**Hand-over note: patrol quadcopter for the grid operators' joint purchasing office**

I met the purchasing office that tenders for a group of regional electricity grids. After storms their crews look along overhead lines from the nearest road. They want a 4-inch long-range FPV quadcopter: a small craft with four 4-inch propellers, flown through live video. The framework is for 500 a year.

What they told me:

- **Transport.** It travels with propellers and antennas fitted and the battery out, in a compartment of 280 x 240 x 70 mm. Without battery it may weigh 220 g.
- **Battery.** Crews already own four-cell packs, 14.0 to 16.8 V with XT30 plugs. The largest is 3,000 mAh, 200 g, 75 mm long and 30 mm high, and is held by a 15 mm strap. It must stay put at 5 g and give 20 minutes of hover.
- **Picture.** The video set is fixed by an earlier tender. The camera is 20 mm wide with a 155 degree lens and two M2 threads in each flank. The transmitter is 33 mm square, has four M2 threads at 25.5 mm and two antennas, and gives off 10 W. Camera tilt must adjust from level to at least 30 degrees up. Propellers should stay out of the picture.
- **Range.** Patrols go 3 km out. The craft also carries a satellite receiver, a 2.4 GHz control receiver with a 54 mm wide T antenna, and a buzzer for finding it in the grass.
- **Knocks.** A hard landing on one corner, taken as 50 N upwards under any one motor, must not bend it for good.
- **Weather.** Dry days, -10 to 40 °C.
- **Upkeep.** A propeller is changed at the roadside with one hand tool, and the tender requires propellers that are sold openly. Everything else is depot work with hand tools and a soldering iron. Settings are loaded over USB-C without opening the craft.

The designer's answer:

## What the patrol asks of the craft

With the largest pack I allow for 398 g in the air. That is 0.398 x 9.81 = 3.9 N, or 0.98 N a motor. Three loads size the structure:

- 4 N of thrust at each motor, which covers the 3 N or so at full speed;
- 0.2 kg x 5 g = 10 N from the pack;
- 50 N upwards under one motor.

The last one governs the arms.

## Keeping propellers out of a wide picture

| Choice | Taken | Alternative | Why the alternative loses |
|---|---|---|---|
| Motor plan | front motors at x ±72, rear at ±67, 107 mm apart fore and aft | square, same 175 mm diagonal | front discs start 53° off the lens axis, against 67° here |
| Battery | on the top plate | under the belly | the belly lies 4 mm up, so the feet must grow by at least 26 mm: 60 + 26 = 86 mm, over the 70 allowed |
| Frame | four arms clamped between two plates | arms and plate in one piece | one bent arm scraps the whole plate |
| Frame sheet | aluminium 7075-T6 | carbon laminate | lighter by about 20 g, but 0.5 mm spot faces would cut through a third of a 1.52 mm laminate, and pressed-in nuts can split it |

The discs are 101 mm across, which leaves 6 mm between front and rear. The front arms sweep 18° forward and the rear ones 53° back. All four root at the board stack, so each arm's inner screw is also a stack screw.

## Arms that take the landing

The arms are 3.42 mm sheet, 6.6 mm wide along the shank, with 2.8 mm slots under the motor wires. I check the longer rear arm at 50 N:

- Inner end of the last slot: 50 x 45.6 / (3.8 x 3.42² / 6) = 308 MPa.
- Clamp-screw hole, if the plates took no share: 50 x 75.5 / (6.1 x 3.42² / 6) = 317 MPa.

The foot touches down 6.8 mm outside the motor's axis, which raises the first figure to 354 MPa. Yield is about 500 MPa. Press nuts in the middle plate stand 1.1 mm out of it into each arm, so two shanks locate the arm and the screws only clamp.

The top plate spans 45.7 mm between standoffs. Under the pack it sees 10 x 45.7 / 4 = 114 N mm on about 18 mm of net width, or 16 MPa.

## Motors and propellers

Each motor is an outrunner built round a bought 14 x 4 mm stator, wound for 3,000 rpm a volt. That gives 60 / (2π x 3,000) = 0.0032 N m an ampere.

| State | Speed | Torque needed | Motor gives |
|---|---|---|---|
| Hover, 200 g pack | 17,000 rpm | 0.008 N m | 0.018 steady (6 A) |
| Full speed | 30,000 rpm | 0.008 x (30/17)² = 0.025 N m | 0.037 peak (12 A) |

Speeds and hover torque are estimates. Full speed needs more than the steady torque, so it serves for bursts only.

The propeller is a stock 4 x 2.4 inch type on a 1.5 mm pilot. Two M2 screws 5 mm apart carry the torque: 0.037 / 0.005 = 7.4 N each at the peak. Two 2 x 5 x 2.5 bearings carry the shaft. Its clip takes the thrust: 4 N on the 1.5 mm groove root is 2.3 MPa.

The steel ring is pressed on the aluminium bell with 0.05 mm nominal grip, and at least 0.014 after both tolerances. Cooling by 30 K to -10 °C takes 17.7 x 11e-6 x 30 = 0.006 of that, so it still grips.

## A camera that tilts and stays

Two milled cheeks hold the camera between silicone pads. The pads press 0.2 mm on its flanks, and the screws squeeze them further. The second screw on each side runs in a 35° slot whose ends stop the tilt. The cheeks stand ahead of the glass at every tilt; the least is 0.7 mm, at its upper edge when level.

## Pieces, materials and processes

At 500 craft a year, routing, turning and printing need no tool for each shape. Only the feet and the camera pads get moulds.

| Pieces | Material | Process | What it asks of the shape |
|---|---|---|---|
| Three plates, four arms | 7075-T6 | routed, anodised | flat; radii in inside corners; an arm turned over serves the other side |
| Cheeks | 7075-T6 | milled | windows cut straight through |
| Standoffs | 7075-T6 | turned, tapped | a blind thread in each end |
| Motor base, bell | 7075-T6 | turned, milled | bearing seats and spigot concentric |
| Rotor ring | 11SMnPb30 steel | turned, painted | bored H7 |
| Shaft | stainless 420 | turned, hardened, ground | collar sets the bell's height |
| Covers, chin guard, antenna and satellite mounts | PA12 | powder printed | slit where they must spring |
| Camera pads | silicone | compression moulded | flange on one side |
| Feet | TPU | injection moulded | soft enough to strip off the barbed core |
| Battery pad | EPDM | cut from sheet | one thickness |
| Two boards | FR4 | etched, reflowed | 20 x 20 mm holes for grommets |

Bought: propellers, stators, magnets, bearings, clips, screws, press nuts, grommets, plugs, the battery fuse, antennas and the radio and video units.

## Heat and leads in a 23 mm bay

The drive board lies under the flight controller on silicone grommets. The 10 W transmitter sits in the rear bay with open flanks. Buzzer and receiver hang under the top plate, with at least 2 mm of air above the transmitter's lid.

Three wires run along each arm, pass under a notch in the side cover and are soldered onto the drive board from above. The camera lead has slack for the tilt. The leads of buzzer and receiver lie in an S, so the top plate can be stood on its edge with both plugged in. The video antennas lean out and back at the tail, and the satellite receiver sits above the camera under open sky.

## Building and mending

1. Press the nuts into the middle plate, lay it on its back, set the arms on the shanks and screw on the bottom plate.
2. Fit standoffs, motors and feet.
3. Fit the drive board, solder the wires, then add flight controller and transmitter.
4. Push the side covers and the tail mount down their standoffs.
5. Screw on the camera cage, then the top plate, satellite receiver and battery pad. Propellers go on last.

## Check against the brief

| Target | Verdict |
|---|---|
| 280 x 240 x 70 mm | met: 245 x 208 x 60 |
| 220 g without battery | to be weighed: planned at 180 g, up to about 198 g with the aluminium frame, and the battery fuse adds 0.5 g, so less than 22 g is left |
| Pack, plug and strap | met: about 90 mm between satellite receiver and antennas for the 75 mm pack; XT30; slots 18 mm long for the 15 mm strap |
| Pack stays put at 5 g | plate met: 16 MPa against 500; strap grip to be tested |
| 20 min hover | to be tested: 3 Ah x 0.8 / 6 A = 24 min |
| Given video set | met: 20 mm camera, 25.5 mm transmitter holes |
| Tilt to 30° | met: 0 to 35° |
| Propellers out of picture | missed if the 155° is counted across the width: clear to 67° each side, against 155 / 2 = 77.5°, so the tips show, and the camera cage must then move forward by a distance still to be worked out, which makes the nose heavier; how the angle is counted is for the camera's maker to say |
| 3 km, with receivers and buzzer | range to be tested; all three units are carried |
| 50 N under a motor | arm met: 354 MPa at most, against 500; the plates that hold its root are to be tested |
| -10 to 40 °C | press fit met: 0.014 - 0.006 = 0.008 mm of grip left in the cold; missed by the transmitter in still air, at over 180 °C by estimate, so it needs low power on the ground; its heat in flight and that of the drive board are still open, see the weak spots |
| Propeller change | met: two screws, one key, stock type |
| Depot repair | met for arms, boards and whole motors, but slow for an arm; bearings are pressed in and need more than hand tools, so complete motors are supplied as spares, which cost more than bearings |
| USB-C without opening | met: 13 x 7.1 mm window in the left cover |
| 500 a year | processes suit it; not costed |

Weak spots, of which I accept only the slow arm change; no craft may be released without the cut-back and the transmitter's low power on the ground, both named here, or before drive board, transmitter and fuse have been measured on a first sample. The camera cage of the model below has not been moved forward:

- **Drive board.** At the motors' full steady current in still air it could reach about 210 °C by estimate. It relies on the airflow of fast flight and needs measuring on a first sample. By a temperature sensor at its centre, the board cuts the motor current back from 100 °C on, before solder or laminate suffers; that costs climb and speed. The cut-back ends at 4 A a motor, reached at 120 °C. Less 0.4 A idle, that gives 0.0032 x 3.6 = 0.0115 N m, and hover takes 0.008, so the craft can still land. Whether the board bears a hover in still air must be measured too, and so must how much hotter than the sensor the transistors run.
- **Transmitter.** Its case has about 35 cm² of surface. In still air, which takes some 20 W/m²K, its 10 W would heat it by 10 / (0.0035 x 20) = 143 K, to over 180 °C on a day of 40 °C: too hot for its electronics. It must therefore be held at low power until take-off and again after landing, which isn't in the model yet. Whether the set can do that, and how hot it may run, is for its maker to say; how hot it gets in a hover must be measured.
- **Arm change.** The top plate comes off first, with eight screws, to reach the four stack nuts; then the bottom plate, with another 22 screws.
- **Fusing.** A wire shorted in a crash could set leads or pack alight, so the positive battery lead has a 40 A fuse 5 mm behind the plug. In its sleeve it is 4 mm thick, and follows the plug through the top plate's window. The controller holds bursts to 30 A, which is 30 / 40 = 75% of the rating, so that full speed doesn't blow the fuse and drop the craft. That it opens on a shorted pack before the lead burns is to be tested. It guards neither the pack's own leads nor against a weaker short that draws less than its rating; pulling the battery plug is still the only isolator.

design.py (build123d, millimetres) builds the pieces and their assembly, and ends with product, the parts list, where each made piece names the folder of its shop programs. Its other words: bodies: what moves as one, the first standing still; joins: how the copies of a body hold; joints: a tree, each at 0 in the pose drawn; holds_by: the pair that keeps a setting, or hand, or load; stops: copies that meet at the end of a range; cables: drawn only; order: each copy with the way it comes from, and how far; show: about six seconds of the product at work; in_place: wound, tied or threaded where it sits; yearly: how many are made in a year; spec: the ratings, loads, sizes and flows of such a product; drives: what moves each axis; tools: tool points with their payload; balances: it walks, flies, swims or balances; tolerances: datums, sizes and fits that matter, by piece. Part 1 of 2:

FILE: design.py
"""Four-inch long-range quadcopter. The nose points to -y, the craft's left side is +x."""
from math import cos, pi, radians, sin, tan

from build123d import *


# ---------------------------------------------------------------- decks
BELLY = 4  # underside of the bottom plate
PLATE_T, ARM_T = 1.52, 3.42
MIDDLE_T = PLATE_T
BAY = 23  # between bottom and top plate
DECK = BELLY + PLATE_T
ARM_TOP = DECK + ARM_T
MIDDLE_TOP = ARM_TOP + MIDDLE_T
CEILING = DECK + BAY
ROOF = CEILING + PLATE_T
M2, M2_CLEAR, M2_CORE, M2_PITCH = 2, 2.2, 1.6, 0.4

# ---------------------------------------------------------------- arms: origin on the motor axis, +x outward
FRONT_MOTOR, FRONT_SWEEP = (72, -53.5), -18
REAR_MOTOR, REAR_SWEEP = (67, 53.5), 53
FRONT_CLAMP, REAR_CLAMP = 55, 75.5  # from the motor to the outer clamp screw
FRONT_TIE, REAR_TIE = 48, 67  # from the motor to the cable tie
ARM_HALF, ARM_ROOT_HALF = 3.3, 4.6
MOTOR_PAD_HALF, MOTOR_PAD_WAIST = 6.1, 4.6
MOTOR_PCD = 9  # four M2, the standard face of 14xx motors
CLIP_HOLE = 4.6
ARM_TIP = [(7.6, 2.1, 0.8), (9.4, 2.8, 0.6), (12.8, 1.1, 0.8)]  # neck, barb and point under the foot
ARM_SLOT_L, ARM_SLOT_W, ARM_SLOT_FIRST, ARM_SLOT_PITCH = 11, 2.8, 15.5, 13  # lightening slots under the motor wires
FRONT_SLOTS, REAR_SLOTS = 2, 3

# ---------------------------------------------------------------- screw places, left side
STACK_Y, STACK_PITCH = -28, 20  # 20 x 20 flight stack
VIDEO_Y, VIDEO_PITCH = 16, 25.5  # 25.5 x 25.5 video transmitter face
POST_X = 12.4
FRONT_POST, MIDDLE_POST, REAR_POST = (POST_X, -50), (POST_X, -4.3), (10, 38)
CHEEK_TOP_SCREW = (POST_X, -64)
CHEEK_FOOT_SCREWS = [(POST_X, -68.5), (POST_X, -74.5)]
POST_D, POST_CHAMFER, POST_THREAD, POST_DRILLED = 3.5, 0.2, 5.5, 6.7
SEAT_DEPTH, SEAT_PLAY = 0.5, 0.1  # spot faces in the bottom plate locate standoffs and spacers
POST_FOOT = DECK - SEAT_DEPTH
LONG_POST_L = BAY + SEAT_DEPTH
SLEEVE_D, SLEEVE_GRIP, SLEEVE_SLIT, SLEEVE_LEAD_IN = 5.8, 0.08, 0.8, 0.4  # printed sleeves are slit, and spring onto their standoffs
NUT_SHANK, NUT_HOLE, NUT_GRIP, NUT_D, NUT_H = 3, 2.9, 2.6, 4, 1.3  # knurled M2 press nut
NUT_PILOT_HOLE, NUT_LEAD_IN = 3.1, 0.3  # the shanks of two nuts stand out of the middle plate into each arm, and locate it

# ---------------------------------------------------------------- plates: half outlines as x, y, corner radius
BOTTOM_EDGE = [(5.5, -82, 1), (7.5, -79.5, 1.3), (9.8, -79.5, 0.6), (9.8, -77, 1.3), (15, -77, 1), (15, -66, 4), (14.2, -62, 4),
               (14.2, -56, 4), (15.3, -52, 4), (15.3, -39.5, 1.3), (22, -41.3, 3), (24.3, -34, 3), (15.5, -30.5, 3), (15.5, -20.5, 4),
               (26.8, -6, 3), (20.8, -1.6, 3), (15.3, -7.5, 1.3), (15.3, 5.5, 2), (12.9, 9, 3), (12.9, 23, 3), (15.3, 26.5, 2),
               (15.3, 31, 2), (12.6, 41, 2.5), (7.5, 41, 2), (4.5, 38, 2)]
BOTTOM_WINDOWS = [(0, -64, 17, 18), (0, STACK_Y, 12, 14), (0, -4, 16, 12), (0, 12, 17, 14), (0, 28, 15, 12)]  # x, y, width, length
MIDDLE_EDGE = [(13.5, -42.3, 2), (15.5, -39.2, 1.3), (21.9, -41, 3), (24.1, -34.2, 3), (17, -31.5, 2), (17, -18.6, 3), (26.5, -6, 3),
               (21, -1.9, 3), (14, -11.3, 1.3), (6, -11.3, 2), (4, -13, 2)]
MIDDLE_WINDOW = (12, 14)
TOP_EDGE = [(9.5, -57.5, 2), (9.5, -66.8, 1), (14.8, -66.8, 2), (14.8, -47, 3), (13.9, -44, 3), (13.9, -10, 3), (14.8, -7, 3),
            (14.8, -1.5, 3), (11.8, 7, 4), (11.8, 22.5, 4), (13.5, 26, 4), (13.5, 35, 4), (12.2, 40.8, 2), (8, 40.8, 2), (5, 37.3, 2)]
STRAP_SLOT = (10.6, -26, 2.2, 18)  # x, y, width, length; for a 15 mm strap
LEAD_WINDOW = (0, -50.8, 11, 7)
TOP_SLOTS = [[(2, -40, 0.8), (4.5, -38, 0.8), (4.5, -29, 0.8), (2, -31, 0.8)],
             [(3.2, -25, 0.8), (6.4, -17, 3), (6.4, -6, 3), (3.2, 3, 0.8)],
             [(3.2, 5, 0.8), (6.4, 10, 2), (6.4, 17, 3), (5.2, 29.5, 0.9), (3.2, 29.5, 0.9)]]
PAD_T = 2  # the battery lies 0.8 above the screws' heads
PAD_EDGE = [(5, -46.5, 1), (9.4, -37, 2), (9.4, -16, 1), (10.2, -14, 1), (10.2, 14, 3), (8.4, 21, 0.6), (6.4, 21, 0.6), (6.4, 10, 2),
            (3.2, 5, 0.8)]

# ---------------------------------------------------------------- camera cage: outlines as y, z, corner radius
CHEEK_IN, CHEEK_OUT, CHEEK_CHAMFER = 10.3, 14.5, 0.6
CHEEK_TAIL_T = 2.7
SHORT_POST_L = LONG_POST_L - CHEEK_TAIL_T
CHEEK_EDGE = [(-47.3, CEILING, 0.8), (-67.3, CEILING, 1.3), (-68.5, 29.8, 0.8), (-76.5, 29.8, 0.8), (-85.9, 10.4, 1), (-80.2, 2.8, 0.8),
              (-78.2, 2.8, 0.8), (-77.8, DECK, 0.9), (-65, DECK, 0.8), (-52.7, CEILING - CHEEK_TAIL_T, 0.9), (-47.3, CEILING - CHEEK_TAIL_T, 0.8)]
UPPER_WINDOW = [(-55.6, 25.9, 0.9), (-60.5, 25.9, 1), (-61.8, 25.2, 1), (-74.6, 25.2, 0.9), (-79.8, 14.4, 0.9), (-62.6, 14.4, 0.9)]
LOWER_WINDOW = [(-63.7, 12.5, 0.9), (-80.4, 12.5, 0.9), (-81.4, 9.3, 0.9), (-74, 8.3, 2), (-66.3, 8.3, 0.9)]
PAD_LIP, PAD_RECESS, PAD_FACE = 0.7, 0.7, 12.6  # the camera pad's flange, its seat and its outer face
PAD_GRIP, PAD_SQUEEZE, PAD_PRESS = 0.15, 0.3, 0.2  # the pad is tight in its window, under the screws' heads and against the camera
PAD_RIM_W, PAD_RIM_H = 0.8, 0.9  # round the sunk field of the screws
CHIN_EDGE = [(-73.5, DECK, 0.3), (-81.6, DECK, 0.8), (-84.4, 10, 1), (-83, 12.4, 0.6), (-73.5, 12.4, 0.3)]
CHIN_HOLE_X, CHIN_HOLE_Z, CHIN_HOLE_D, CHIN_RECESS_D, CHIN_RECESS_Y = 3.3, 8.3, 2.4, 3.4, -82
CHIN_GRIP, CHIN_LUG_PLAY = 0.03, 0.15  # the cheeks close on the guard's flanks
CAMERA_PIVOT = (-71, 20.3)
CAMERA_TILT, CAMERA_MOST = 15, 35
CAMERA_W, CAMERA_H, CAMERA_NOSE, CAMERA_TAIL = 20, 19, 6.5, 16  # 20 mm camera face
PAD_INSIDE = CAMERA_W / 2 - PAD_PRESS
HOOD_D, LENS_D = 23.3, 15
CAMERA_SCREW_PITCH, CAMERA_THREAD = 5.5, 3.2

# ---------------------------------------------------------------- covers and mounts
COVER_WALL = 1.4
COVER_X, COVER_TOP_X, COVER_CREASE = 17.2, 14.1, 19.7
COVER_FRONT, COVER_REAR = -40, -11  # the flank is straight between these
COVER_NOSE_Z = 19
COVER_PLAY = 0.3  # round the printed pieces, where they don't grip
COVER_NOTCH_Z = 17  # the motor wires pass under this, onto the top of the drive board
COVER_CLIP_OPEN = (-10, 110)  # the rear clip leaves the standoff bare between these directions
HOLDER_FLANGE_T = 1.8
HOLDER_HEAD_D, HOLDER_SHOULDER_D = 4, 3  # the screws' shoulders, as long as the flange is thick, clamp the top plate; their heads only keep the holder
HOLDER_BAR = 1.4  # over the plug's opening
GPS_Y, GPS_Z, GPS_W, GPS_L, GPS_H = -61.3, 35.2, 13, 14, 5
GPS_SOCKET_Y = 3.9
GPS_PAD_PITCH, GPS_PAD_D = 2.7, 1.2
ANTENNA_ROOT = (8, 46.8, 25.9)  # mouth of the left socket
ANTENNA_SPREAD, ANTENNA_RAKE = 28, 27
ANTENNA_D, ANTENNA_OUT, ANTENNA_IN = 3, 38, 9
CAP_D, CAP_L = 12.5, 15
SOCKET_D = 5.6
SOCKET_GRIP, SOCKET_SLIT, SOCKET_SLIT_L = 0.1, 1.5, ANTENNA_IN + 3  # the 1.13 lead is laid in through the slit; the tie draws the socket onto the stem's jacket
T_AXIS, T_SPAN, T_SLEEVE, T_STEM = (45.2, 6.4), 54, 3.4, 3.8
T_LOOP_X, T_LOOP_W, T_LOOP_D, T_BARB = 9.5, 4, 6, 0.35
T_WHIP, T_GRIP, T_END_WALL = 1.1, 0.3, 1  # the loops squeeze the soft sleeve, and their outer walls pass only the whips
T_SLEEVE_HALF = T_LOOP_X + T_LOOP_W / 2 - T_END_WALL
TAIL_WAY_W, TAIL_WAY_TOP = 9, 20.5  # for the three antenna leads
FOOT_ROWS = [(6.8, 5.8, 0, 10.6), (10, 4.6, 0.2, 10.6), (13.6, 2.8, 2.6, 10.4), (14.8, 1.9, 3.8, 9.6)]  # x, half width, sole, top

# ---------------------------------------------------------------- motor: heights above the arm
BASE_D, BASE_T = 13.2, 2.5
SCALLOP_D, SCALLOP_AT = 4.6, 6.2
COLUMN_D, COLUMN_TOP, SHOULDER_D = 6.2, 9, 6.8
BEARING_D, BEARING_W, BEARING_RIB, BEARING_PRESS = 5, 2.5, 4.2, 0.01  # MR52ZZ
LOWER_BEARING, UPPER_BEARING = 0.1, COLUMN_TOP - BEARING_W
STATOR_D, STATOR_H, STATOR_Z, TEETH = 14, 4, 4.6, 9
MAGNETS, MAGNET_H, MAGNET_SPAN, AIR_GAP, BOND = 12, 4.5, 24, 0.25, 0.02
MAGNET_TOP = STATOR_Z + (STATOR_H + MAGNET_H) / 2
COMB_H, COMB_PLAY = 1, 0.5  # teeth on the bell's spigot space the magnets, with this play in degrees
RING_PRESS = 0.05  # the spigot is turned to h7 and the ring bored to H7
BELL_D, RING_BORE, RING_Z, RING_TOP = 19.3, 17.7, 3.3, 11.3
BELL_UNDER, BELL_WEB, BELL_TOP, BELL_CHAMFER = 9.9, 11.7, 12.8, 1.1
BELL_HUB_D, BELL_RIM_BORE = 8.6, 16.2
SPOKES, SPOKE_W, FORK_AT, FORK_ANGLE, WINDOW_R = 3, 0.9, 4.6, 45, 0.65
SHAFT_D, SHAFT_END, SHAFT_PRESS, SHAFT_SLIP = 2, -1.7, 0.02, 0.01  # tight in the bell, sliding in the bearings
COLLAR_D = 2.9  # the bell is pressed down to the shaft's collar, which stands on the upper bearing's inner ring
PILOT_D, PILOT_TOP, PROP_SCREW_PITCH = 1.5, 16.2, 5  # T-mount propeller face
WASHER_D, WASHER_T = 3, 0.3  # the shim is picked to take up the end play
CLIP_T, GROOVE_D = 0.4, 1.5  # DIN 6799 1.5
GROOVE_W = 0.5  # the narrowest blade, for the standard's 0.44 to 0.48

# ---------------------------------------------------------------- propeller, a stock 4 x 2.4 inch
PROP_HUB_D, PROP_HUB_H, PROP_HUB_DRAFT = 9.2, 3.7, 0.06  # the hub is widest at its seam
PROP_BORE, PROP_LEAD_IN = 1.55, 2.1
PROP_PARTING = 2
BLADE = [  # radius, leading edge, trailing edge, height of the section's centre, blade angle, thickness, thickness of the trailing edge
    (2.4, 3.8, -3.8, PROP_PARTING, 0, 3, 1.6), (4.6, 3.2, -3.3, 2.2, 9, 2.8, 1.3), (7, 3.2, -3.6, 2.4, 20, 2.2, 0.8), (11, 4.2, -5.1, 2.8, 28, 1.6, 0.4),
    (16, 4.8, -5.9, 3, 28, 1.3, 0.3), (22, 4.8, -5.9, 3, 24, 1.2, 0.3), (30, 4.3, -5.3, 2.9, 19.5, 1, 0.3), (39, 3.6, -4.5, 2.7, 15, 0.8, 0.3),
    (46, 2.7, -3.8, 2.5, 12, 0.7, 0.3), (49, 1.6, -3.5, 2.4, 11, 0.6, 0.3), (50.5, 0, -3.3, 2.4, 11, 0.5, 0.3)]
BLADE_CAMBER, BLADE_NOSE, BLADE_CENTRE = 0.04, 0.5, 0.55  # shares of the chord, of the thickness, and of the way from the trailing edge
AEROFOIL = [(0, 0), (0.25, 0.5), (0.5, 0.88), (0.7, 1), (0.88, 0.82), (1, None)]  # way from the trailing edge, fullness

# ---------------------------------------------------------------- boards: origin at the stack's centre
BOARD_T, BOARD_HOLE = 1.6, 3
GROMMET_D, GROMMET_SHORT, GROMMET_TALL = 4.4, 1.2, 2.2
GROMMET_H = GROMMET_SHORT + BOARD_T + GROMMET_TALL
STACK_FOOT = MIDDLE_TOP + NUT_H
DRIVE_Z = STACK_FOOT + GROMMET_SHORT
CONTROL_Z = STACK_FOOT + GROMMET_H + GROMMET_TALL
DRIVE_EDGE = [(12, -18, 1), (15.5, -11, 1), (15.5, 14, 1), (12.6, 20, 1)]
CONTROL_EDGE = [(11.5, -18.5, 1), (13.5, -14, 1), (13.5, 13.5, 2)]
PHASE_PITCH, PHASE_SIDE_X, PHASE_REAR_Y, PHASE_HOLE = 4.1, 14.1, 18.6, 1.1
PHASE_LAND = (3, 1.9)  # along the edge and across it; a motor wire lies on top of it, and its plated hole keeps it from peeling
BATTERY_PAD, BATTERY_HOLE = (9, -15.3), 1.8
SENSOR_SIZE = (1.6, 0.8, 0.8)  # thermistor at the drive board's centre
CAPACITOR_HOLES, CAPACITOR_HOLE = [(3.3, -16.4), (5.3, -16.4)], 0.8
CAPACITOR_D, CAPACITOR_L, CAPACITOR_AT = 8, 11.5, (2.2, -50.3, 9.8)
SH_PITCH, SH_GRIP, SH_H, SH_L, SH_MOUTH, SH_PLUG = 1, 0.03, 2.9, 4.25, 2.6, 2  # JST SH side-entry socket; its mouth lies SH_MOUTH from its origin
SOCKETS = {  # ways, board, x, y, the way its mouth faces along y, side of the board
    "drive": (8, DRIVE_Z, 0, -10.4, -1, 1), "stack": (8, CONTROL_Z, 4, -15.4, -1, 1), "gps": (4, CONTROL_Z, -6, -15.4, -1, 1),
    "video": (6, CONTROL_Z, 0, 10.4, 1, 1), "receiver": (4, CONTROL_Z, 3.5, 10.4, 1, -1), "buzzer": (3, CONTROL_Z, -4, 10.4, 1, -1)}
USB_GRIP = (12.4, 6.5)  # the largest moulding of a USB-C plug
USB_X, USB_MOUTH, USB_PEGS = 10.2, 3.7, (-2.6, 2.89, 0.65)  # USB-C receptacle; pegs: x, y, hole

# ---------------------------------------------------------------- bought units and wiring
VIDEO_W, VIDEO_TOP_W, VIDEO_H, VIDEO_FLANK, VIDEO_THREAD = 33, 27, 11.5, 7, 3
SPACER_D, SPACER_L = 4, 3
VIDEO_Z = POST_FOOT + SPACER_L
VIDEO_TOP = VIDEO_Z + VIDEO_H
UFL_AT, UFL_D, UFL_H, UFL_GRIP, UFL_TAIL, UFL_LEAD_Z = (3, 27.5), 2, 1.25, 0.03, 3, 1.7  # U.FL sockets on the transmitter's lid
TAPE_W, TAPE_L, TAPE_T, TAPE_X = 5, 15, 0.5, 9
UNIT_TOP = CEILING - TAPE_T  # buzzer and receiver hang under the top plate, clear of the hot transmitter
BUZZER_AT, BUZZER_SIZE = (-9, 15), (11, 21, 6.5)
RECEIVER_AT, RECEIVER_SIZE = (6, 15), (11, 18, 3.5)
XT30_AT, XT30_DROOP = (0, 5.5, 36.2), 7
XT30_W, XT30_H, XT30_L, XT30_COLLAR, XT30_PITCH = 10.2, 5.2, 10.7, 3, 5  # XT30U-M
XT30_KEY, XT30_RIBS, XT30_RIB_PITCH = 2, 4, 1.2
FUSE_SIZE, FUSE_STUB = (4, 14, 4), 5  # with its shrink sleeve; the stub is the piece of lead between plug and fuse
CORE_D, WIRE_D, LEAD_D = 0.6, 1.4, 2.6  # 30, 24 and 18 AWG
SHRINK_FROM, SHRINK_TO = 9, 21
TIE_W, TIE_T = 1.8, 0.7


# ================================================================ helpers
def both_sides(points):
    return [(s * x, y) for x, y in points for s in (1, -1)]


def whole(half):
    """A half outline with its mirror image."""
    return half + [(-x, y, r) for x, y, r in reversed(half)]


def rounded(corners):
    """The face inside x, y, radius corners."""
    with BuildSketch(mode=Mode.PRIVATE) as sketch:
        with BuildLine():
            FilletPolyline([c[:2] for c in corners], radius=[c[2] for c in corners], close=True)
        make_face()
    face = sketch.sketch.face()
    return face if face.normal_at().Z > 0 else -face


def square(y, pitch):
    return [(sx * pitch / 2, y + sy * pitch / 2) for sx in (1, -1) for sy in (-1, 1)]


def on_arm(motor, sweep, along, across=0):
    """A place in the frame from a place on the left arm."""
    a = radians(sweep)
    return motor[0] + along * cos(a) - across * sin(a), motor[1] + along * sin(a) + across * cos(a)


def to_arm(motor, sweep, x, y):
    """A place on the left arm from a place in the frame."""
    a, x, y = radians(sweep), x - motor[0], y - motor[1]
    return x * cos(a) + y * sin(a), y * cos(a) - x * sin(a)


def side_plane(x):
    """Sketches on it are drawn in y and z."""
    return Plane.YZ.offset(x)


def antenna_plane(side):
    """Its origin is the socket's mouth, its z the antenna's axis, its x points aft."""
    way = Vector(side * tan(radians(ANTENNA_SPREAD)), tan(radians(ANTENNA_RAKE)), 1).normalized()
    aft = Vector(side * 0.5, 1, 0)
    return Plane((side * ANTENNA_ROOT[0], *ANTENNA_ROOT[1:]), x_dir=aft - way * aft.dot(way), z_dir=way)


UP = (Align.CENTER, Align.CENTER, Align.MIN)
DOWN = (Align.CENTER, Align.CENTER, Align.MAX)
STACK_SCREWS = square(STACK_Y, STACK_PITCH)
VIDEO_SCREWS = square(VIDEO_Y, VIDEO_PITCH)
CLAMP_SCREWS = both_sides([on_arm(FRONT_MOTOR, FRONT_SWEEP, -FRONT_CLAMP), on_arm(REAR_MOTOR, REAR_SWEEP, -REAR_CLAMP)])
LONG_POSTS, SHORT_POSTS = both_sides([MIDDLE_POST, REAR_POST]), both_sides([FRONT_POST])
SEATS = {POST_D + SEAT_PLAY: LONG_POSTS + SHORT_POSTS, SPACER_D + SEAT_PLAY: VIDEO_SCREWS}
MOTOR_SCREWS = square(0, MOTOR_PCD * cos(pi / 4))
PROP_SCREWS = both_sides([(PROP_SCREW_PITCH / 2, 0)])
PHASE_PADS = {"front": [(PHASE_SIDE_X, k * PHASE_PITCH) for k in (-1, 0, 1)], "rear": [((k + 0.5) * PHASE_PITCH, PHASE_REAR_Y) for k in range(3)]}


# ================================================================ frame
def make_bottom_plate():
    with BuildPart() as plate:
        with BuildSketch():
            add(rounded(whole(BOTTOM_EDGE)))
            for x, y, width, length in BOTTOM_WINDOWS:
                with Locations((x, y)):
                    RectangleRounded(width, length, 3, mode=Mode.SUBTRACT)
            with Locations(STACK_SCREWS + CLAMP_SCREWS + VIDEO_SCREWS + LONG_POSTS + SHORT_POSTS + both_sides(CHEEK_FOOT_SCREWS)):
                Circle(M2_CLEAR / 2, mode=Mode.SUBTRACT)
        extrude(amount=PLATE_T)
        for size, places in SEATS.items():
            with Locations([(x, y, PLATE_T) for x, y in places]):
                Cylinder(size / 2, SEAT_DEPTH, align=DOWN, mode=Mode.SUBTRACT)
    return plate.part


def make_middle_plate():
    with BuildPart() as plate:
        with BuildSketch():
            add(rounded(whole(MIDDLE_EDGE)))
            with Locations((0, STACK_Y)):
                RectangleRounded(*MIDDLE_WINDOW, 3, mode=Mode.SUBTRACT)
            with Locations(STACK_SCREWS + CLAMP_SCREWS):
                Circle(NUT_HOLE / 2, mode=Mode.SUBTRACT)
        extrude(amount=MIDDLE_T)
    return plate.part


def make_top_plate():
    with BuildPart() as plate:
        with BuildSketch():
            add(rounded(whole(TOP_EDGE)))
            for slot in TOP_SLOTS:
                for side in (1, -1):
                    add(rounded([(side * x, y, r) for x, y, r in slot]), mode=Mode.SUBTRACT)
            with Locations(both_sides([STRAP_SLOT[:2]])):
                SlotOverall(STRAP_SLOT[3], STRAP_SLOT[2], rotation=90, mode=Mode.SUBTRACT)
            with Locations(LEAD_WINDOW[:2]):
                RectangleRounded(*LEAD_WINDOW[2:], 2, mode=Mode.SUBTRACT)
            with Locations(LONG_POSTS + SHORT_POSTS + both_sides([CHEEK_TOP_SCREW])):
                Circle(M2_CLEAR / 2, mode=Mode.SUBTRACT)
        extrude(amount=PLATE_T)
    return plate.part


def make_battery_pad():
    with BuildPart() as pad:
        with BuildSketch():
            add(rounded(whole(PAD_EDGE)))
            for slot in TOP_SLOTS[:2]:
                for side in (1, -1):
                    add(rounded([(side * x, y, r) for x, y, r in slot]), mode=Mode.SUBTRACT)
        extrude(amount=PAD_T)
    return pad.part


def arm(motor, sweep, clamp, tie, slots, root, stack_screw):
    """A left arm; turned over it is the right one. root: its inner corners in the frame, anticlockwise."""
    half = [(-clamp, ARM_ROOT_HALF, 10), (-tie + TIE_W, ARM_HALF + 0.3, 10), (-tie + 12, ARM_HALF, 10), (-9, ARM_HALF, 3),
            (-MOTOR_PAD_HALF + 0.6, MOTOR_PAD_HALF, 2.9), (-2, MOTOR_PAD_HALF, 2), (0, MOTOR_PAD_WAIST, 1.5), (2, MOTOR_PAD_HALF, 2),
            (MOTOR_PAD_HALF, MOTOR_PAD_HALF, 2.9), (MOTOR_PAD_HALF, ARM_TIP[0][1], 0.8), *ARM_TIP]
    corners = [(x, -y, r) for x, y, r in half] + half[::-1] + [(*to_arm(motor, sweep, x, y), r) for x, y, r in root]
    with BuildPart() as part:
        with BuildSketch():
            add(rounded(corners))
            Circle(CLIP_HOLE / 2, mode=Mode.SUBTRACT)
            with Locations(MOTOR_SCREWS):
                Circle(M2_CLEAR / 2, mode=Mode.SUBTRACT)
            with Locations((-clamp, 0), to_arm(motor, sweep, *stack_screw)):
                Circle(NUT_PILOT_HOLE / 2, mode=Mode.SUBTRACT)
            with Locations([(-ARM_SLOT_FIRST - k * ARM_SLOT_PITCH, 0) for k in range(slots)]):
                SlotOverall(ARM_SLOT_L, ARM_SLOT_W, mode=Mode.SUBTRACT)
        extrude(amount=ARM_T)
    return part.part


def make_front_arm():
    root = [(14, -30, 2), (5.5, -33, 3), (5.5, -41.8, 3), (13.5, -41.8, 2), (16, -39.8, 2)]
    return arm(FRONT_MOTOR, FRONT_SWEEP, FRONT_CLAMP, FRONT_TIE, FRONT_SLOTS, root, STACK_SCREWS[0])


def make_rear_arm():
    root = [(3.5, -19, 3), (12.5, -26, 3)]
    return arm(REAR_MOTOR, REAR_SWEEP, REAR_CLAMP, REAR_TIE, REAR_SLOTS, root, STACK_SCREWS[1])


def standoff(length):
    with BuildPart() as post:
        Cylinder(POST_D / 2, length, align=UP)
        chamfer(post.edges().filter_by(GeomType.CIRCLE), POST_CHAMFER)
        with Locations(Plane.XY.offset(length), Plane.XY.rotated((180, 0, 0))):
            Hole(M2 / 2, POST_THREAD)
            Hole(M2_CORE / 2, POST_DRILLED)
    return post.part


def make_long_standoff():
    return standoff(LONG_POST_L)


def make_short_standoff():
    return standoff(SHORT_POST_L)


def foot_section(x, half, sole, top):
    waist = DECK + (sole - DECK) / 4
    return side_plane(x) * rounded(whole([(0.65 * half, sole, 0.9), (half, waist, 1.5), (half, top, 1.2)]))


def make_foot():
    with BuildPart() as foot:
        loft([foot_section(*row) for row in FOOT_ROWS], ruled=True)
        with BuildSketch(Plane.XY.offset(DECK)):  # the socket follows the arm's barbed tip
            tip = [(MOTOR_PAD_HALF - 1, ARM_TIP[0][1], 0.1), *ARM_TIP]
            add(rounded([(x, -y, r) for x, y, r in tip] + tip[::-1]))
        extrude(amount=ARM_T, mode=Mode.SUBTRACT)
    return foot.part


# ================================================================ camera cage
def make_left_cheek():
    with BuildPart() as cheek:
        with BuildSketch(side_plane(CHEEK_IN)):
            add(rounded(CHEEK_EDGE))
        extrude(amount=CHEEK_OUT - CHEEK_IN)
        chamfer(cheek.faces().sort_by(Axis.X)[-1].edges(), CHEEK_CHAMFER)
        with BuildSketch(side_plane(CHEEK_IN)):
            add([rounded(UPPER_WINDOW), rounded(LOWER_WINDOW)])
        extrude(amount=CHEEK_OUT - CHEEK_IN, mode=Mode.SUBTRACT)
        with BuildSketch(side_plane(CHEEK_IN)):
            add(rounded(UPPER_WINDOW))
            offset(amount=PAD_LIP)
        extrude(amount=PAD_RECESS, mode=Mode.SUBTRACT)
        with Locations((*FRONT_POST, CEILING)):
            Cylinder(M2_CLEAR / 2, CHEEK_TAIL_T, align=DOWN, mode=Mode.SUBTRACT)
        with Locations((*CHEEK_TOP_SCREW, CEILING)):
            Cylinder(M2 / 2, 4, align=DOWN, mode=Mode.SUBTRACT)
        with Locations([(x, y, DECK) for x, y in CHEEK_FOOT_SCREWS]):
            Cylinder(M2 / 2, 4, align=UP, mode=Mode.SUBTRACT)
    return cheek.part


def make_right_cheek():
    with BuildPart() as cheek:
        add(make_left_cheek())
        mirror(about=Plane.YZ, mode=Mode.REPLACE)
    return cheek.part


def make_left_camera_pad():
    with BuildPart() as pad:
        with BuildSketch(side_plane(PAD_INSIDE)):
            add(rounded(UPPER_WINDOW))
            offset(amount=PAD_LIP)
        extrude(amount=CHEEK_IN + PAD_RECESS - PAD_INSIDE)
        with BuildSketch(side_plane(PAD_INSIDE)):
            add(rounded(UPPER_WINDOW))
            offset(amount=PAD_GRIP)
        extrude(amount=PAD_FACE + PAD_RIM_H - PAD_INSIDE)
        with BuildSketch(side_plane(PAD_FACE)):
            add(rounded(UPPER_WINDOW))
            offset(amount=-PAD_RIM_W)
        extrude(amount=PAD_RIM_H, mode=Mode.SUBTRACT)
        with BuildSketch(side_plane(PAD_INSIDE)):
            with Locations(CAMERA_PIVOT):
                Circle(M2 / 2 + 0.05)
            with BuildLine(mode=Mode.PRIVATE):
                travel = CenterArc(CAMERA_PIVOT, CAMERA_SCREW_PITCH, 0, -CAMERA_MOST)
            SlotArc(travel, M2 + 0.1)  # its ends stop the tilt
        extrude(amount=PAD_FACE - PAD_INSIDE, mode=Mode.SUBTRACT)
    return pad.part


def make_right_camera_pad():
    with BuildPart() as pad:
        add(make_left_camera_pad())
        mirror(about=Plane.YZ, mode=Mode.REPLACE)
    return pad.part


def make_chin_guard():
    half = CHEEK_IN + CHIN_GRIP
    with BuildPart() as chin:
        with BuildSketch(Plane.YZ):
            add(rounded(CHIN_EDGE))
        extrude(amount=half, both=True)
        with BuildSketch(Plane.YZ):  # lugs for the cheeks' lower windows
            add(rounded(LOWER_WINDOW))
            offset(amount=-CHIN_LUG_PLAY)
        extrude(amount=PAD_FACE, both=True)
        with Locations((0, CHIN_EDGE[0][0], DECK)):
            Box(2 * half, 12, BAY, align=(Align.CENTER, Align.MIN, Align.MIN), mode=Mode.SUBTRACT)
        for radius, width in ((13.8, 8.5), (10.8, half)):  # room for the lens hood to swing
            with BuildSketch(Plane.YZ):
                with Locations(CAMERA_PIVOT):
                    Circle(radius)
            extrude(amount=width, both=True, mode=Mode.SUBTRACT)
        with BuildSketch(Plane.XZ.offset(-CHIN_EDGE[0][0])):
            with Locations(both_sides([(CHIN_HOLE_X, CHIN_HOLE_Z)])):
                Circle(CHIN_HOLE_D / 2)
        extrude(amount=12, mode=Mode.SUBTRACT)
        with BuildSketch(Plane.XZ.offset(-CHIN_RECESS_Y)):
            with Locations(both_sides([(CHIN_HOLE_X, CHIN_HOLE_Z)])):
                Circle(CHIN_RECESS_D / 2)
        extrude(amount=4, mode=Mode.SUBTRACT)
    return chin.part


# ================================================================ covers and mounts
def sleeve_bore(towards):
    """The room in a sleeve that stands on the deck at the origin: bore, lead-in, and a slit in that direction."""
    bore = (POST_D - SLEEVE_GRIP) / 2
    with BuildPart(mode=Mode.PRIVATE) as room:
        Cylinder(bore, BAY, align=UP)
        Cone(bore + SLEEVE_LEAD_IN, bore, 2 * SLEEVE_LEAD_IN, align=UP)
        with Locations(Rot(0, 0, towards)):
            Box(SLEEVE_D / 2 + 0.3, SLEEVE_SLIT, BAY, align=(Align.MIN, Align.CENTER, Align.MIN))
    return room.part


def cover_flank(inset):
    """All that lies inside the side cover's outer face, or inside a face so much further in."""
    end_x, end_y = POST_X + SLEEVE_D / 2 - 0.2 - inset, MIDDLE_POST[1] - 1
    with BuildPart(mode=Mode.PRIVATE) as flank:
        with BuildSketch(Plane.XY.offset(DECK)):
            Polygon((0, FRONT_POST[1]), (end_x, FRONT_POST[1]), (COVER_X - inset, COVER_FRONT), (COVER_X - inset, COVER_REAR), (end_x, end_y), (0, end_y), align=None)
        extrude(amount=BAY)
        with BuildSketch(Plane.XZ):
            Polygon((COVER_X - inset, COVER_CREASE), (COVER_X + 1, COVER_CREASE), (COVER_X + 1, CEILING), (COVER_TOP_X - inset, CEILING), align=None)
        extrude(amount=60, mode=Mode.SUBTRACT)
    return flank.part


def side_cover(side):
    top, sill = CEILING - COVER_PLAY, MIDDLE_TOP + COVER_PLAY
    with BuildPart() as cover:
        add(cover_flank(0))
        add(cover_flank(COVER_WALL), mode=Mode.SUBTRACT)
        with Locations((*FRONT_POST, DECK), (*MIDDLE_POST, DECK)):
            Cylinder(SLEEVE_D / 2, BAY, align=UP)
        for post, towards in ((FRONT_POST, 180), (MIDDLE_POST, sum(COVER_CLIP_OPEN) / 2)):
            with Locations((*post, DECK)):
                add(sleeve_bore(towards), mode=Mode.SUBTRACT)
        with BuildSketch(Plane.XY.offset(DECK)):
            with Locations(MIDDLE_POST):
                Polygon((0, 0), *((2 * SLEEVE_D * cos(radians(a)), 2 * SLEEVE_D * sin(radians(a))) for a in COVER_CLIP_OPEN), align=None)
        extrude(amount=BAY, mode=Mode.SUBTRACT)
        with BuildSketch(Plane.YZ):  # the side view: sloping nose, a notch over each arm for the motor wires, and a vent between them
            Polygon((-54, DECK), (-43.5, DECK), (-43.5, sill), (-38.5, COVER_NOTCH_Z), (-32, COVER_NOTCH_Z), (-30, sill), (-22.5, sill), (-21.5, 12.7), (-18.5, 12.7),
                    (-17.5, sill), (-16, sill), (-14.5, COVER_NOTCH_Z), (-8.3, COVER_NOTCH_Z), (-7.2, sill), (-6, sill), (-6, DECK), (0, DECK), (0, top),
                    (COVER_FRONT + 1, top), (-52, COVER_NOSE_Z), (-54, COVER_NOSE_Z), align=None)
        extrude(amount=COVER_X + 1, mode=Mode.INTERSECT)
        if side > 0:
            with BuildSketch(side_plane(POST_X)):  # window for a USB-C plug
                with Locations((STACK_Y, CONTROL_Z + BOARD_T + 1.6)):
                    RectangleRounded(*(size + 2 * COVER_PLAY for size in USB_GRIP), 2.5)
            extrude(amount=COVER_X, mode=Mode.SUBTRACT)
        else:
            mirror(about=Plane.YZ, mode=Mode.REPLACE)
    return cover.part


def make_left_side_cover():
    return side_cover(1)


def make_right_side_cover():
    return side_cover(-1)


def make_gps_holder():
    top = GPS_Z + GPS_H
    with BuildPart() as holder:
        with BuildSketch(Plane.XY.offset(ROOF)):
            for side in (1, -1):
                add(rounded([(side * x, y, r) for x, y, r in [(7, -66.8, 0.5), (14.9, -66.8, 2.2), (14.9, -47.2, 2.2), (10.5, -47.2, 2), (7, -54, 0.5)]]))
        extrude(amount=HOLDER_FLANGE_T)
        with BuildSketch(Plane.XY.offset(ROOF)):
            with Locations((0, GPS_Y - 0.3)):
                RectangleRounded(18.6, 17.2, 1)
        with BuildSketch(Plane.XY.offset(top)):
            with Locations((0, GPS_Y)):
                RectangleRounded(15.6, 16.6, 1)
        loft()
        with Locations((0, GPS_Y, GPS_Z)):
            Box(GPS_W + 2 * COVER_PLAY, GPS_L + 2 * COVER_PLAY, GPS_H, align=UP, mode=Mode.SUBTRACT)
        with Locations((0, GPS_Y + GPS_L / 2, ROOF)):  # open at the rear for the plug
            Box(11, 12, top - HOLDER_BAR - ROOF, align=UP, mode=Mode.SUBTRACT)
        with BuildSketch(Plane.XZ.offset(-CHEEK_TOP_SCREW[1])):  # arch over the lens hood
            with Locations((0, 22)):
                Circle(12.2)
        extrude(amount=8, mode=Mode.SUBTRACT)
        with Locations([(x, y, ROOF) for x, y in both_sides([FRONT_POST, CHEEK_TOP_SCREW])]):
            Cylinder((HOLDER_SHOULDER_D + 0.2) / 2, HOLDER_FLANGE_T, align=UP, mode=Mode.SUBTRACT)
    return holder.part


def make_tail_mount():
    post_x, post_y = REAR_POST
    with BuildPart() as mount:
        with Locations([(x, y, DECK) for x, y in both_sides([REAR_POST])]):
            Cylinder(SLEEVE_D / 2 + 0.2, BAY - COVER_PLAY, align=UP)
        with BuildSketch(Plane.XZ.offset(-post_y - 1)):  # back wall
            Polygon((-post_x, DECK), (post_x, DECK), (post_x, 24), (-post_x, 24), align=None)
        extrude(amount=-1.6)
        with BuildSketch(Plane.YZ):  # shelf under the antenna sockets
            add(rounded([(post_y + 2, 13, 0.3), (post_y + 7, 17.5, 1), (post_y + 6, 21.5, 1), (post_y + 2, 23, 0.3)]))
        extrude(amount=7, both=True)
        for side in (1, -1):
            with Locations(antenna_plane(side)):
                Cylinder(SOCKET_D / 2, ANTENNA_IN + 1, align=DOWN)
            with BuildSketch(side_plane(side * T_LOOP_X)):  # loop for the T antenna
                Polygon((post_y + 2, DECK), (T_AXIS[0], DECK), (T_AXIS[0], T_AXIS[1] + T_LOOP_D / 2 - 0.1), (post_y + 2, 12), align=None)
                with Locations(T_AXIS):
                    Circle(T_LOOP_D / 2)
            extrude(amount=T_LOOP_W / 2, both=True)
        for bore, opening, half in ((T_SLEEVE - T_GRIP, T_SLEEVE - 2 * T_BARB, T_SLEEVE_HALF), (T_WHIP + COVER_PLAY, T_WHIP + COVER_PLAY, T_SPAN / 2)):
            with BuildSketch(Plane.YZ):  # the antenna snaps in from below
                with Locations(T_AXIS):
                    Circle(bore / 2)
                    Rectangle(opening, T_LOOP_D, align=(Align.CENTER, Align.MAX))
            extrude(amount=half, both=True, mode=Mode.SUBTRACT)
        for side in (1, -1):
            with Locations(antenna_plane(side)):
                Cylinder((ANTENNA_D - SOCKET_GRIP) / 2, ANTENNA_IN + 7, align=DOWN, mode=Mode.SUBTRACT)
                Box(SOCKET_D, SOCKET_SLIT, SOCKET_SLIT_L, align=(Align.MIN, Align.CENTER, Align.MAX), mode=Mode.SUBTRACT)
        with BuildSketch(Plane.XZ.offset(-post_y)):
            with Locations((0, DECK)):
                RectangleRounded(TAIL_WAY_W, 2 * (TAIL_WAY_TOP - DECK), 2)
        extrude(amount=-4, mode=Mode.SUBTRACT)
        for x, y in both_sides([REAR_POST]):
            with Locations((x, y, DECK)):
                add(sleeve_bore(-90), mode=Mode.SUBTRACT)
    return mount.part


# ================================================================ motor and propeller
def turned(profile):
    """A half section as radius, height, ready to revolve about z."""
    with BuildSketch(Plane.XZ, mode=Mode.PRIVATE) as section:
        Polygon(*profile, align=None)
    return section.sketch


LEAD_IN = 0.15
SEAT_R = (BEARING_D - BEARING_PRESS) / 2
BASE_BORE = [(SEAT_R + LEAD_IN, 0), (SEAT_R, LEAD_IN), (SEAT_R, LOWER_BEARING + BEARING_W), (BEARING_RIB / 2, LOWER_BEARING + BEARING_W),
             (BEARING_RIB / 2, UPPER_BEARING), (SEAT_R, UPPER_BEARING), (SEAT_R, COLUMN_TOP - LEAD_IN), (SEAT_R + LEAD_IN, COLUMN_TOP)]
BASE_OUTSIDE = [(COLUMN_D / 2 - LEAD_IN, COLUMN_TOP), (COLUMN_D / 2, COLUMN_TOP - LEAD_IN), (COLUMN_D / 2, STATOR_Z), (SHOULDER_D / 2, STATOR_Z),
                (SHOULDER_D / 2, BASE_T), (BASE_D / 2 - 0.3, BASE_T), (BASE_D / 2, BASE_T - 0.3), (BASE_D / 2, 0)]


def make_motor_base():
    with BuildPart() as base:
        revolve(turned(BASE_BORE + BASE_OUTSIDE), Axis.Z)
        with PolarLocations(SCALLOP_AT, 4):
            Cylinder(SCALLOP_D / 2, BASE_T, align=UP, mode=Mode.SUBTRACT)
        with Locations(MOTOR_SCREWS):
            Cylinder(M2 / 2, BASE_T, align=UP, mode=Mode.SUBTRACT)
    return base.part


SPIGOT_D, COMB_Z = RING_BORE + RING_PRESS, MAGNET_TOP - COMB_H
BELL_SPIGOT = [(SPIGOT_D / 2 - LEAD_IN, COMB_Z), (SPIGOT_D / 2, COMB_Z + 2 * LEAD_IN), (SPIGOT_D / 2, RING_TOP), (BELL_D / 2, RING_TOP)]
BELL_CROWN = [(BELL_D / 2, BELL_TOP - BELL_CHAMFER), (BELL_D / 2 - BELL_CHAMFER, BELL_TOP)]


def bell_windows():
    """Three large and three small windows between three forked spokes."""
    with BuildSketch(mode=Mode.PRIVATE) as spoke:
        Rectangle(FORK_AT, 2 * SPOKE_W, align=(Align.MIN, Align.CENTER))
        for side in (1, -1):
            with Locations(Location((FORK_AT - 0.6, 0), side * FORK_ANGLE)):
                Rectangle(BELL_D / 2, SPOKE_W, align=(Align.MIN, Align.CENTER))
    with BuildSketch(mode=Mode.PRIVATE) as windows:
        Circle(BELL_RIM_BORE / 2)
        Circle(BELL_HUB_D / 2, mode=Mode.SUBTRACT)
        with PolarLocations(0, SPOKES, 30):
            add(spoke.sketch, mode=Mode.SUBTRACT)
        offset(amount=-WINDOW_R)
        offset(amount=WINDOW_R)
    return windows.sketch


def make_bell():
    bore = SHAFT_D / 2
    with BuildPart() as bell:
        revolve(turned(BELL_SPIGOT + BELL_CROWN + [(bore, BELL_TOP), (bore, BELL_UNDER + LEAD_IN), (bore + LEAD_IN, BELL_UNDER),
                                                   (BELL_RIM_BORE / 2, BELL_UNDER), (BELL_RIM_BORE / 2, COMB_Z)]), Axis.Z)
        with BuildSketch(Plane.XY.offset(COMB_Z)):  # a pocket for each magnet's upper end
            flank = BELL_D / 2 * tan(radians(MAGNET_SPAN + COMB_PLAY) / 2)
            with PolarLocations(0, MAGNETS):
                Polygon((BELL_D / 4, -flank / 2), (BELL_D / 2, -flank), (BELL_D / 2, flank), (BELL_D / 4, flank / 2), align=None)
        extrude(amount=COMB_H, mode=Mode.SUBTRACT)
        with BuildSketch(Plane.XY.offset(BELL_UNDER)):
            Circle(BELL_RIM_BORE / 2)
            Circle(BELL_HUB_D / 2, mode=Mode.SUBTRACT)
        extrude(amount=BELL_WEB - BELL_UNDER, mode=Mode.SUBTRACT)
        with BuildSketch(Plane.XY.offset(BELL_WEB)):
            add(bell_windows())
        extrude(amount=BELL_TOP - BELL_WEB, mode=Mode.SUBTRACT)
        with Locations([(x, y, BELL_UNDER) for x, y in PROP_SCREWS]):
            Cylinder(M2 / 2, BELL_TOP - BELL_UNDER, align=UP, mode=Mode.SUBTRACT)
    return bell.part


def make_rotor_ring():
    with BuildPart() as ring:
        with BuildSketch(Plane.XY.offset(RING_Z)):
            Circle(BELL_D / 2)
            Circle(RING_BORE / 2, mode=Mode.SUBTRACT)
        extrude(amount=RING_TOP - RING_Z)
        chamfer(ring.faces().sort_by(Axis.Z)[-1].inner_wires()[0].edges(), LEAD_IN)
    return ring.part


CLIP_TOP = LOWER_BEARING - WASHER_T  # below the base's face, so that the clip slides in clear of it


def make_motor_shaft():
    r, seat, pilot, groove = (SHAFT_D - SHAFT_SLIP) / 2, (SHAFT_D + SHAFT_PRESS) / 2, PILOT_D / 2, GROOVE_D / 2
    with BuildPart() as shaft:
        revolve(turned([(0, SHAFT_END), (r - LEAD_IN, SHAFT_END), (r, SHAFT_END + LEAD_IN), (r, CLIP_TOP - GROOVE_W), (groove, CLIP_TOP - GROOVE_W),
                        (groove, CLIP_TOP), (r, CLIP_TOP), (r, COLUMN_TOP), (COLLAR_D / 2, COLUMN_TOP), (COLLAR_D / 2, BELL_UNDER),
                        (seat, BELL_UNDER), (seat, BELL_TOP - 2 * LEAD_IN), (pilot, BELL_TOP), (pilot, PILOT_TOP - LEAD_IN), (pilot - LEAD_IN, PILOT_TOP), (0, PILOT_TOP)]), Axis.Z)
    return shaft.part


def camber_line(row, hand):
    """Points from the trailing to the leading edge of a blade section, each with the half thickness across the line there."""
    radius, lead, trail, height, angle, thick, edge = row
    nose, slope, camber = max(BLADE_NOSE * thick, edge), tan(radians(angle)), BLADE_CAMBER * (angle > 0)
    chord = lead - trail - (nose + edge) / 2
    for share, fullness in AEROFOIL:
        rise = chord * ((share - BLADE_CENTRE) * slope + camber * (4 * share * (1 - share) - 0.75))
        across = Vector(0, -hand * (slope + 4 * camber * (1 - 2 * share)), 1).normalized()
        yield Vector(radius, hand * (trail + edge / 2 + share * chord), height + rise), across * (nose if fullness is None else edge + fullness * (thick - edge)) / 2


def blade_section(row, hand):
    line = list(camber_line(row, hand))
    back, face = [p + t for p, t in line], [p - t for p, t in line]
    tail, nose = (p + Vector(0, way * hand * t.length, 0) for (p, t), way in ((line[0], -1), (line[-1], 1)))
    shares = [share for share, _ in AEROFOIL]
    return Face(Wire([Edge.make_spline(back, parameters=shares), Edge.make_three_point_arc(back[-1], nose, face[-1]),
                      Edge.make_spline(face, parameters=shares), Edge.make_three_point_arc(face[0], tail, back[0])]))


def propeller(hand):
    """hand 1 turns anticlockwise seen from above. The sections' centres lie nearly in line, so that the pull at speed hardly bends the flared root."""
    hub, bore = PROP_HUB_D / 2, PROP_BORE / 2
    with BuildPart() as prop:
        blade = loft([blade_section(row, hand) for row in BLADE])
        add(blade.rotate(Axis.Z, 180))
        with BuildSketch(Plane.YZ):
            Polygon((0, 0), (hub - PROP_HUB_DRAFT, 0), (hub, PROP_PARTING), (hub - PROP_HUB_DRAFT, PROP_HUB_H), (0, PROP_HUB_H), align=None)
        revolve(axis=Axis.Z)
        Cylinder(bore, PROP_HUB_H, align=UP, mode=Mode.SUBTRACT)
        Cone(PROP_LEAD_IN / 2, bore, PROP_LEAD_IN / 2 - bore, align=UP, mode=Mode.SUBTRACT)
        with Locations(PROP_SCREWS):
            Cylinder(M2_CLEAR / 2 - 0.05, PROP_HUB_H, align=UP, mode=Mode.SUBTRACT)
    return prop.part


def make_anticlockwise_propeller():
    return propeller(1)


def make_clockwise_propeller():
    return propeller(-1)


# ================================================================ boards
def make_drive_board():
    with BuildPart() as board:
        with BuildSketch():
            add(rounded(whole(DRIVE_EDGE)))
            for places, hole in ((square(0, STACK_PITCH), BOARD_HOLE), (both_sides(PHASE_PADS["front"] + PHASE_PADS["rear"]), PHASE_HOLE),
                                 (both_sides([BATTERY_PAD]), BATTERY_HOLE), (CAPACITOR_HOLES, CAPACITOR_HOLE)):
                with Locations(places):
                    Circle(hole / 2, mode=Mode.SUBTRACT)
        extrude(amount=BOARD_T)
    return board.part


def make_flight_controller():
    with BuildPart() as board:
        with BuildSketch():
            add(rounded(whole(CONTROL_EDGE)))
            with Locations(square(0, STACK_PITCH)):
                Circle(BOARD_HOLE / 2, mode=Mode.SUBTRACT)
            with Locations([(USB_X + USB_PEGS[0], side * USB_PEGS[1]) for side in (1, -1)]):
                Circle(USB_PEGS[2] / 2, mode=Mode.SUBTRACT)
        extrude(amount=BOARD_T)
    return board.part


# ================================================================ bought parts
def ring(outside, bore, height):
    with BuildPart() as part:
        Cylinder(outside / 2, height, align=UP)
        Cylinder(bore / 2, height, align=UP, mode=Mode.SUBTRACT)
    return part.part


def make_bearing_outer_ring():
    with BuildPart() as race:
        add(ring(BEARING_D, 3.2, BEARING_W))
        with Locations((0, 0, 0.5)):
            Cylinder(2.15, BEARING_W - 1, align=UP, mode=Mode.SUBTRACT)  # between the shields
    return race.part


def make_bearing_inner_ring():
    with BuildPart() as race:
        add(ring(COLLAR_D, SHAFT_D, BEARING_W))
        with Locations((0, 0, 0.52)):
            add(ring(4.24, SHAFT_D, BEARING_W - 1.04))  # the room of the balls and their cage
    return race.part

def make_stator_core():
    with BuildPart() as core:
        with BuildSketch(Plane.XY.offset(STATOR_Z)):
            Circle(STATOR_D / 2)
            Circle(STATOR_D / 2 - 0.6, mode=Mode.SUBTRACT)
            with PolarLocations(STATOR_D / 2, TEETH, 180 / TEETH):
                Rectangle(2, 1, mode=Mode.SUBTRACT)
            with PolarLocations(0, TEETH):
                Rectangle(STATOR_D / 2 - 0.4, 1.4, align=(Align.MIN, Align.CENTER))
            Circle(3.9)
            Circle(COLUMN_D / 2 + BOND, mode=Mode.SUBTRACT)
        extrude(amount=STATOR_H)
    return core.part


def make_stator_winding():
    middle = STATOR_Z + STATOR_H / 2
    with BuildPart(mode=Mode.PRIVATE) as coil:
        for radius, width, height in ((4.1, 2.6, 5.4), (6, 3.9, 6.2)):
            with BuildSketch(side_plane(radius)):
                with Locations((0, middle)):
                    RectangleRounded(width, height, width / 2 - 0.5)
        loft()
        with Locations((5, 0, middle)):
            Box(4, 1.4, STATOR_H, mode=Mode.SUBTRACT)
    with BuildPart() as winding:
        with PolarLocations(0, TEETH):
            add(coil.part)
        with BuildSketch(Plane.XY.offset(STATOR_Z - 1.2)):  # links between the coils
            Circle(5.4)
            Circle(4.7, mode=Mode.SUBTRACT)
        extrude(amount=0.7)
    return winding.part


def make_magnet():
    inner, outer, low = STATOR_D / 2 + AIR_GAP, RING_BORE / 2 - BOND, MAGNET_TOP - MAGNET_H
    with BuildPart() as magnet:
        revolve(turned([(inner, low), (outer, low), (outer, MAGNET_TOP), (inner, MAGNET_TOP)]), Axis.Z, MAGNET_SPAN)
    return magnet.part


def make_e_clip():
    with BuildPart() as clip:
        with BuildSketch():
            Circle(2)
            Circle(GROOVE_D / 2, mode=Mode.SUBTRACT)
            Polygon((0, -0.64), (1, -0.64), (2.2, -1), (2.2, 1), (1, 0.64), (0, 0.64), align=None, mode=Mode.SUBTRACT)
        extrude(amount=CLIP_T)
    return clip.part


def button_screw(length):
    with BuildPart() as screw:
        with BuildSketch(Plane.XZ):
            with BuildLine():
                Polyline((1, 1.2), (0, 1.2), (0, -length), (0.75, -length), (1, 0.25 - length), (1, 0), (1.75, 0), (1.75, 0.3))
                RadiusArc((1.75, 0.3), (1, 1.2), -1.6)
            make_face()
        revolve(axis=Axis.Z)
        with BuildSketch(Plane.XY.offset(1.2)):
            RegularPolygon(0.65, 6, major_radius=False)
        extrude(amount=-0.9, mode=Mode.SUBTRACT)
    return screw.part


def holder_screw(thread):
    """Its origin is under the shoulder."""
    with BuildPart() as screw:
        with Locations((0, 0, HOLDER_FLANGE_T)):
            add(button_screw(HOLDER_FLANGE_T + thread))
        Cylinder(HOLDER_SHOULDER_D / 2, HOLDER_FLANGE_T, align=UP)
        with Locations((0, 0, HOLDER_FLANGE_T)):
            add(ring(HOLDER_HEAD_D, M2, 0.3))
    return screw.part


def cap_screw(length):
    with BuildPart() as screw:
        revolve(turned([(0, -length), (0.76, -length), (1, 0.24 - length), (1, 0), (1.9, 0), (1.9, 1.8), (1.75, 2), (0, 2)]), Axis.Z)
        with BuildSketch(Plane.XY.offset(2)):
            RegularPolygon(0.75, 6, major_radius=False)
        extrude(amount=-1.1, mode=Mode.SUBTRACT)
    return screw.part


def make_stack_nut():
    with BuildPart() as nut:
        with BuildSketch():
            RegularPolygon(2, 6, major_radius=False)
        extrude(amount=1.6)
        with Locations((0, 0, 1.6)):
            Cone(1.9, 1.6, 0.6, align=UP)  # crimped over the nylon insert
        Cylinder(M2 / 2, 2.2, align=UP, mode=Mode.SUBTRACT)
    return nut.part


def make_press_nut():
    with BuildPart() as nut:
        revolve(turned([(M2 / 2, -NUT_GRIP), (NUT_SHANK / 2 - NUT_LEAD_IN, -NUT_GRIP), (NUT_SHANK / 2, NUT_LEAD_IN - NUT_GRIP), (NUT_SHANK / 2, 0),
                        (NUT_D / 2, 0), (NUT_D / 2, NUT_H), (M2 / 2, NUT_H)]), Axis.Z)
    return nut.part


def make_grommet():
    with BuildPart() as grommet:
        add(ring(GROMMET_D, M2 + 0.05, GROMMET_H))
        with Locations((0, 0, GROMMET_SHORT)):
            add(ring(GROMMET_D + 1, BOARD_HOLE, BOARD_T), mode=Mode.SUBTRACT)
    return grommet.part


def make_camera():
    """Its origin is on the tilt axis; it looks along -y."""
    with BuildPart() as camera:
        for y, height in ((-2.5, CAMERA_H), (10, CAMERA_H), (CAMERA_TAIL, 13)):
            with BuildSketch(Plane.XZ.offset(-y)):
                RectangleRounded(CAMERA_W, height, 4)
        loft(ruled=True)
        with BuildSketch():
            Polygon((0, -2), (0, 1 - CAMERA_NOSE), (LENS_D / 2, 1 - CAMERA_NOSE), (LENS_D / 2, 0.6 - CAMERA_NOSE), (9, -CAMERA_NOSE),
                    (HOOD_D / 2 - 0.5, -CAMERA_NOSE), (HOOD_D / 2, 0.5 - CAMERA_NOSE), (HOOD_D / 2, 2.8 - CAMERA_NOSE), (9, -2), align=None)
        revolve(axis=Axis.Y)
        Box(CAMERA_W, 60, 60, mode=Mode.INTERSECT)
        for side in (1, -1):
            with Locations([(side * CAMERA_W / 2, y, 0) for y in (0, CAMERA_SCREW_PITCH)]):
                Cylinder(M2 / 2, 2 * CAMERA_THREAD, rotation=(0, 90, 0), mode=Mode.SUBTRACT)
    return camera.part


def make_camera_lens():
    with BuildPart() as lens:
        with BuildSketch():
            with BuildLine():
                Polyline((0, -0.8 - CAMERA_NOSE), (0, 1 - CAMERA_NOSE), (LENS_D / 2, 1 - CAMERA_NOSE), (LENS_D / 2, 0.7 - CAMERA_NOSE))
                TangentArc((0, -0.8 - CAMERA_NOSE), (LENS_D / 2, 0.7 - CAMERA_NOSE), tangent=(1, 0))
            make_face()
        revolve(axis=Axis.Y)
    return lens.part


def make_video_transmitter():
    with BuildPart() as unit:
        for z, width in ((0, VIDEO_W), (VIDEO_FLANK, VIDEO_W), (VIDEO_H, VIDEO_TOP_W)):
            with BuildSketch(Plane.XY.offset(z)):
                RectangleRounded(width, VIDEO_W, 2.5)
        loft(ruled=True)
        with Locations([(side * VIDEO_W / 2, y, VIDEO_FLANK / 2) for side in (1, -1) for y in (-12, -10, -8, -6, -4, -2, 0, 11, 13)]):
            Box(2, 0.9, 4.4, mode=Mode.SUBTRACT)  # cooling slots
        with Locations([(side * VIDEO_W / 2, 5.5, 2.4) for side in (1, -1)]):
            Box(2, 8, 1.6, mode=Mode.SUBTRACT)  # card slot
        with Locations(square(0, VIDEO_PITCH)):
            Cylinder(M2 / 2, VIDEO_THREAD, align=UP, mode=Mode.SUBTRACT)
        with Locations([(x, y - VIDEO_Y, VIDEO_H) for x, y in both_sides([UFL_AT])]):
            Box(2.6, 2.6, 0.35, align=UP)
            Cylinder(UFL_D / 2, UFL_H, align=UP)
    return unit.part


def make_antenna_plug():
    """U.FL; its origin is on the socket's base, and its lead leaves along +y."""
    with BuildPart() as plug:
        with Locations((0, 0, 0.4)):
            Cylinder(1.3, 2, align=UP)
            Cylinder((UFL_D - UFL_GRIP) / 2, UFL_H - 0.4, align=UP, mode=Mode.SUBTRACT)
        with Locations((0, 1.1, UFL_LEAD_Z)):
            Box(1.4, UFL_TAIL - 1.1, 1.3, align=(Align.CENTER, Align.MIN, Align.CENTER))
    return plug.part


def make_gps_module():
    with BuildPart() as module:
        Box(GPS_W, GPS_L, GPS_H - 2.2, align=UP)
        with Locations((0, GPS_L / 2, GPS_H - 3.5)):
            with GridLocations(GPS_PAD_PITCH, 0, 4, 1):
                Cylinder(GPS_PAD_D / 2, 1.3, align=UP, mode=Mode.SUBTRACT)  # solder pads in its edge
        with Locations(GPS_SOCKET):
            add(sh_socket(4))
    return module.part


def make_gps_patch():
    with BuildPart() as patch:
        with BuildSketch(Plane.XY.offset(GPS_H - 2.2)):
            RectangleRounded(12, 12, 1)
        extrude(amount=2)
        with Locations((0, 0, GPS_H - 0.2)):
            Box(9, 9, 0.2, align=UP)
    return patch.part


def sleeved_unit(size):
    with BuildPart() as unit:
        Box(*size, align=DOWN)
        fillet(unit.edges(), 1.2)
    return unit.part


def make_foam_tape():
    with BuildPart() as tape:
        Box(TAPE_W, TAPE_L, TAPE_T, align=DOWN)
    return tape.part
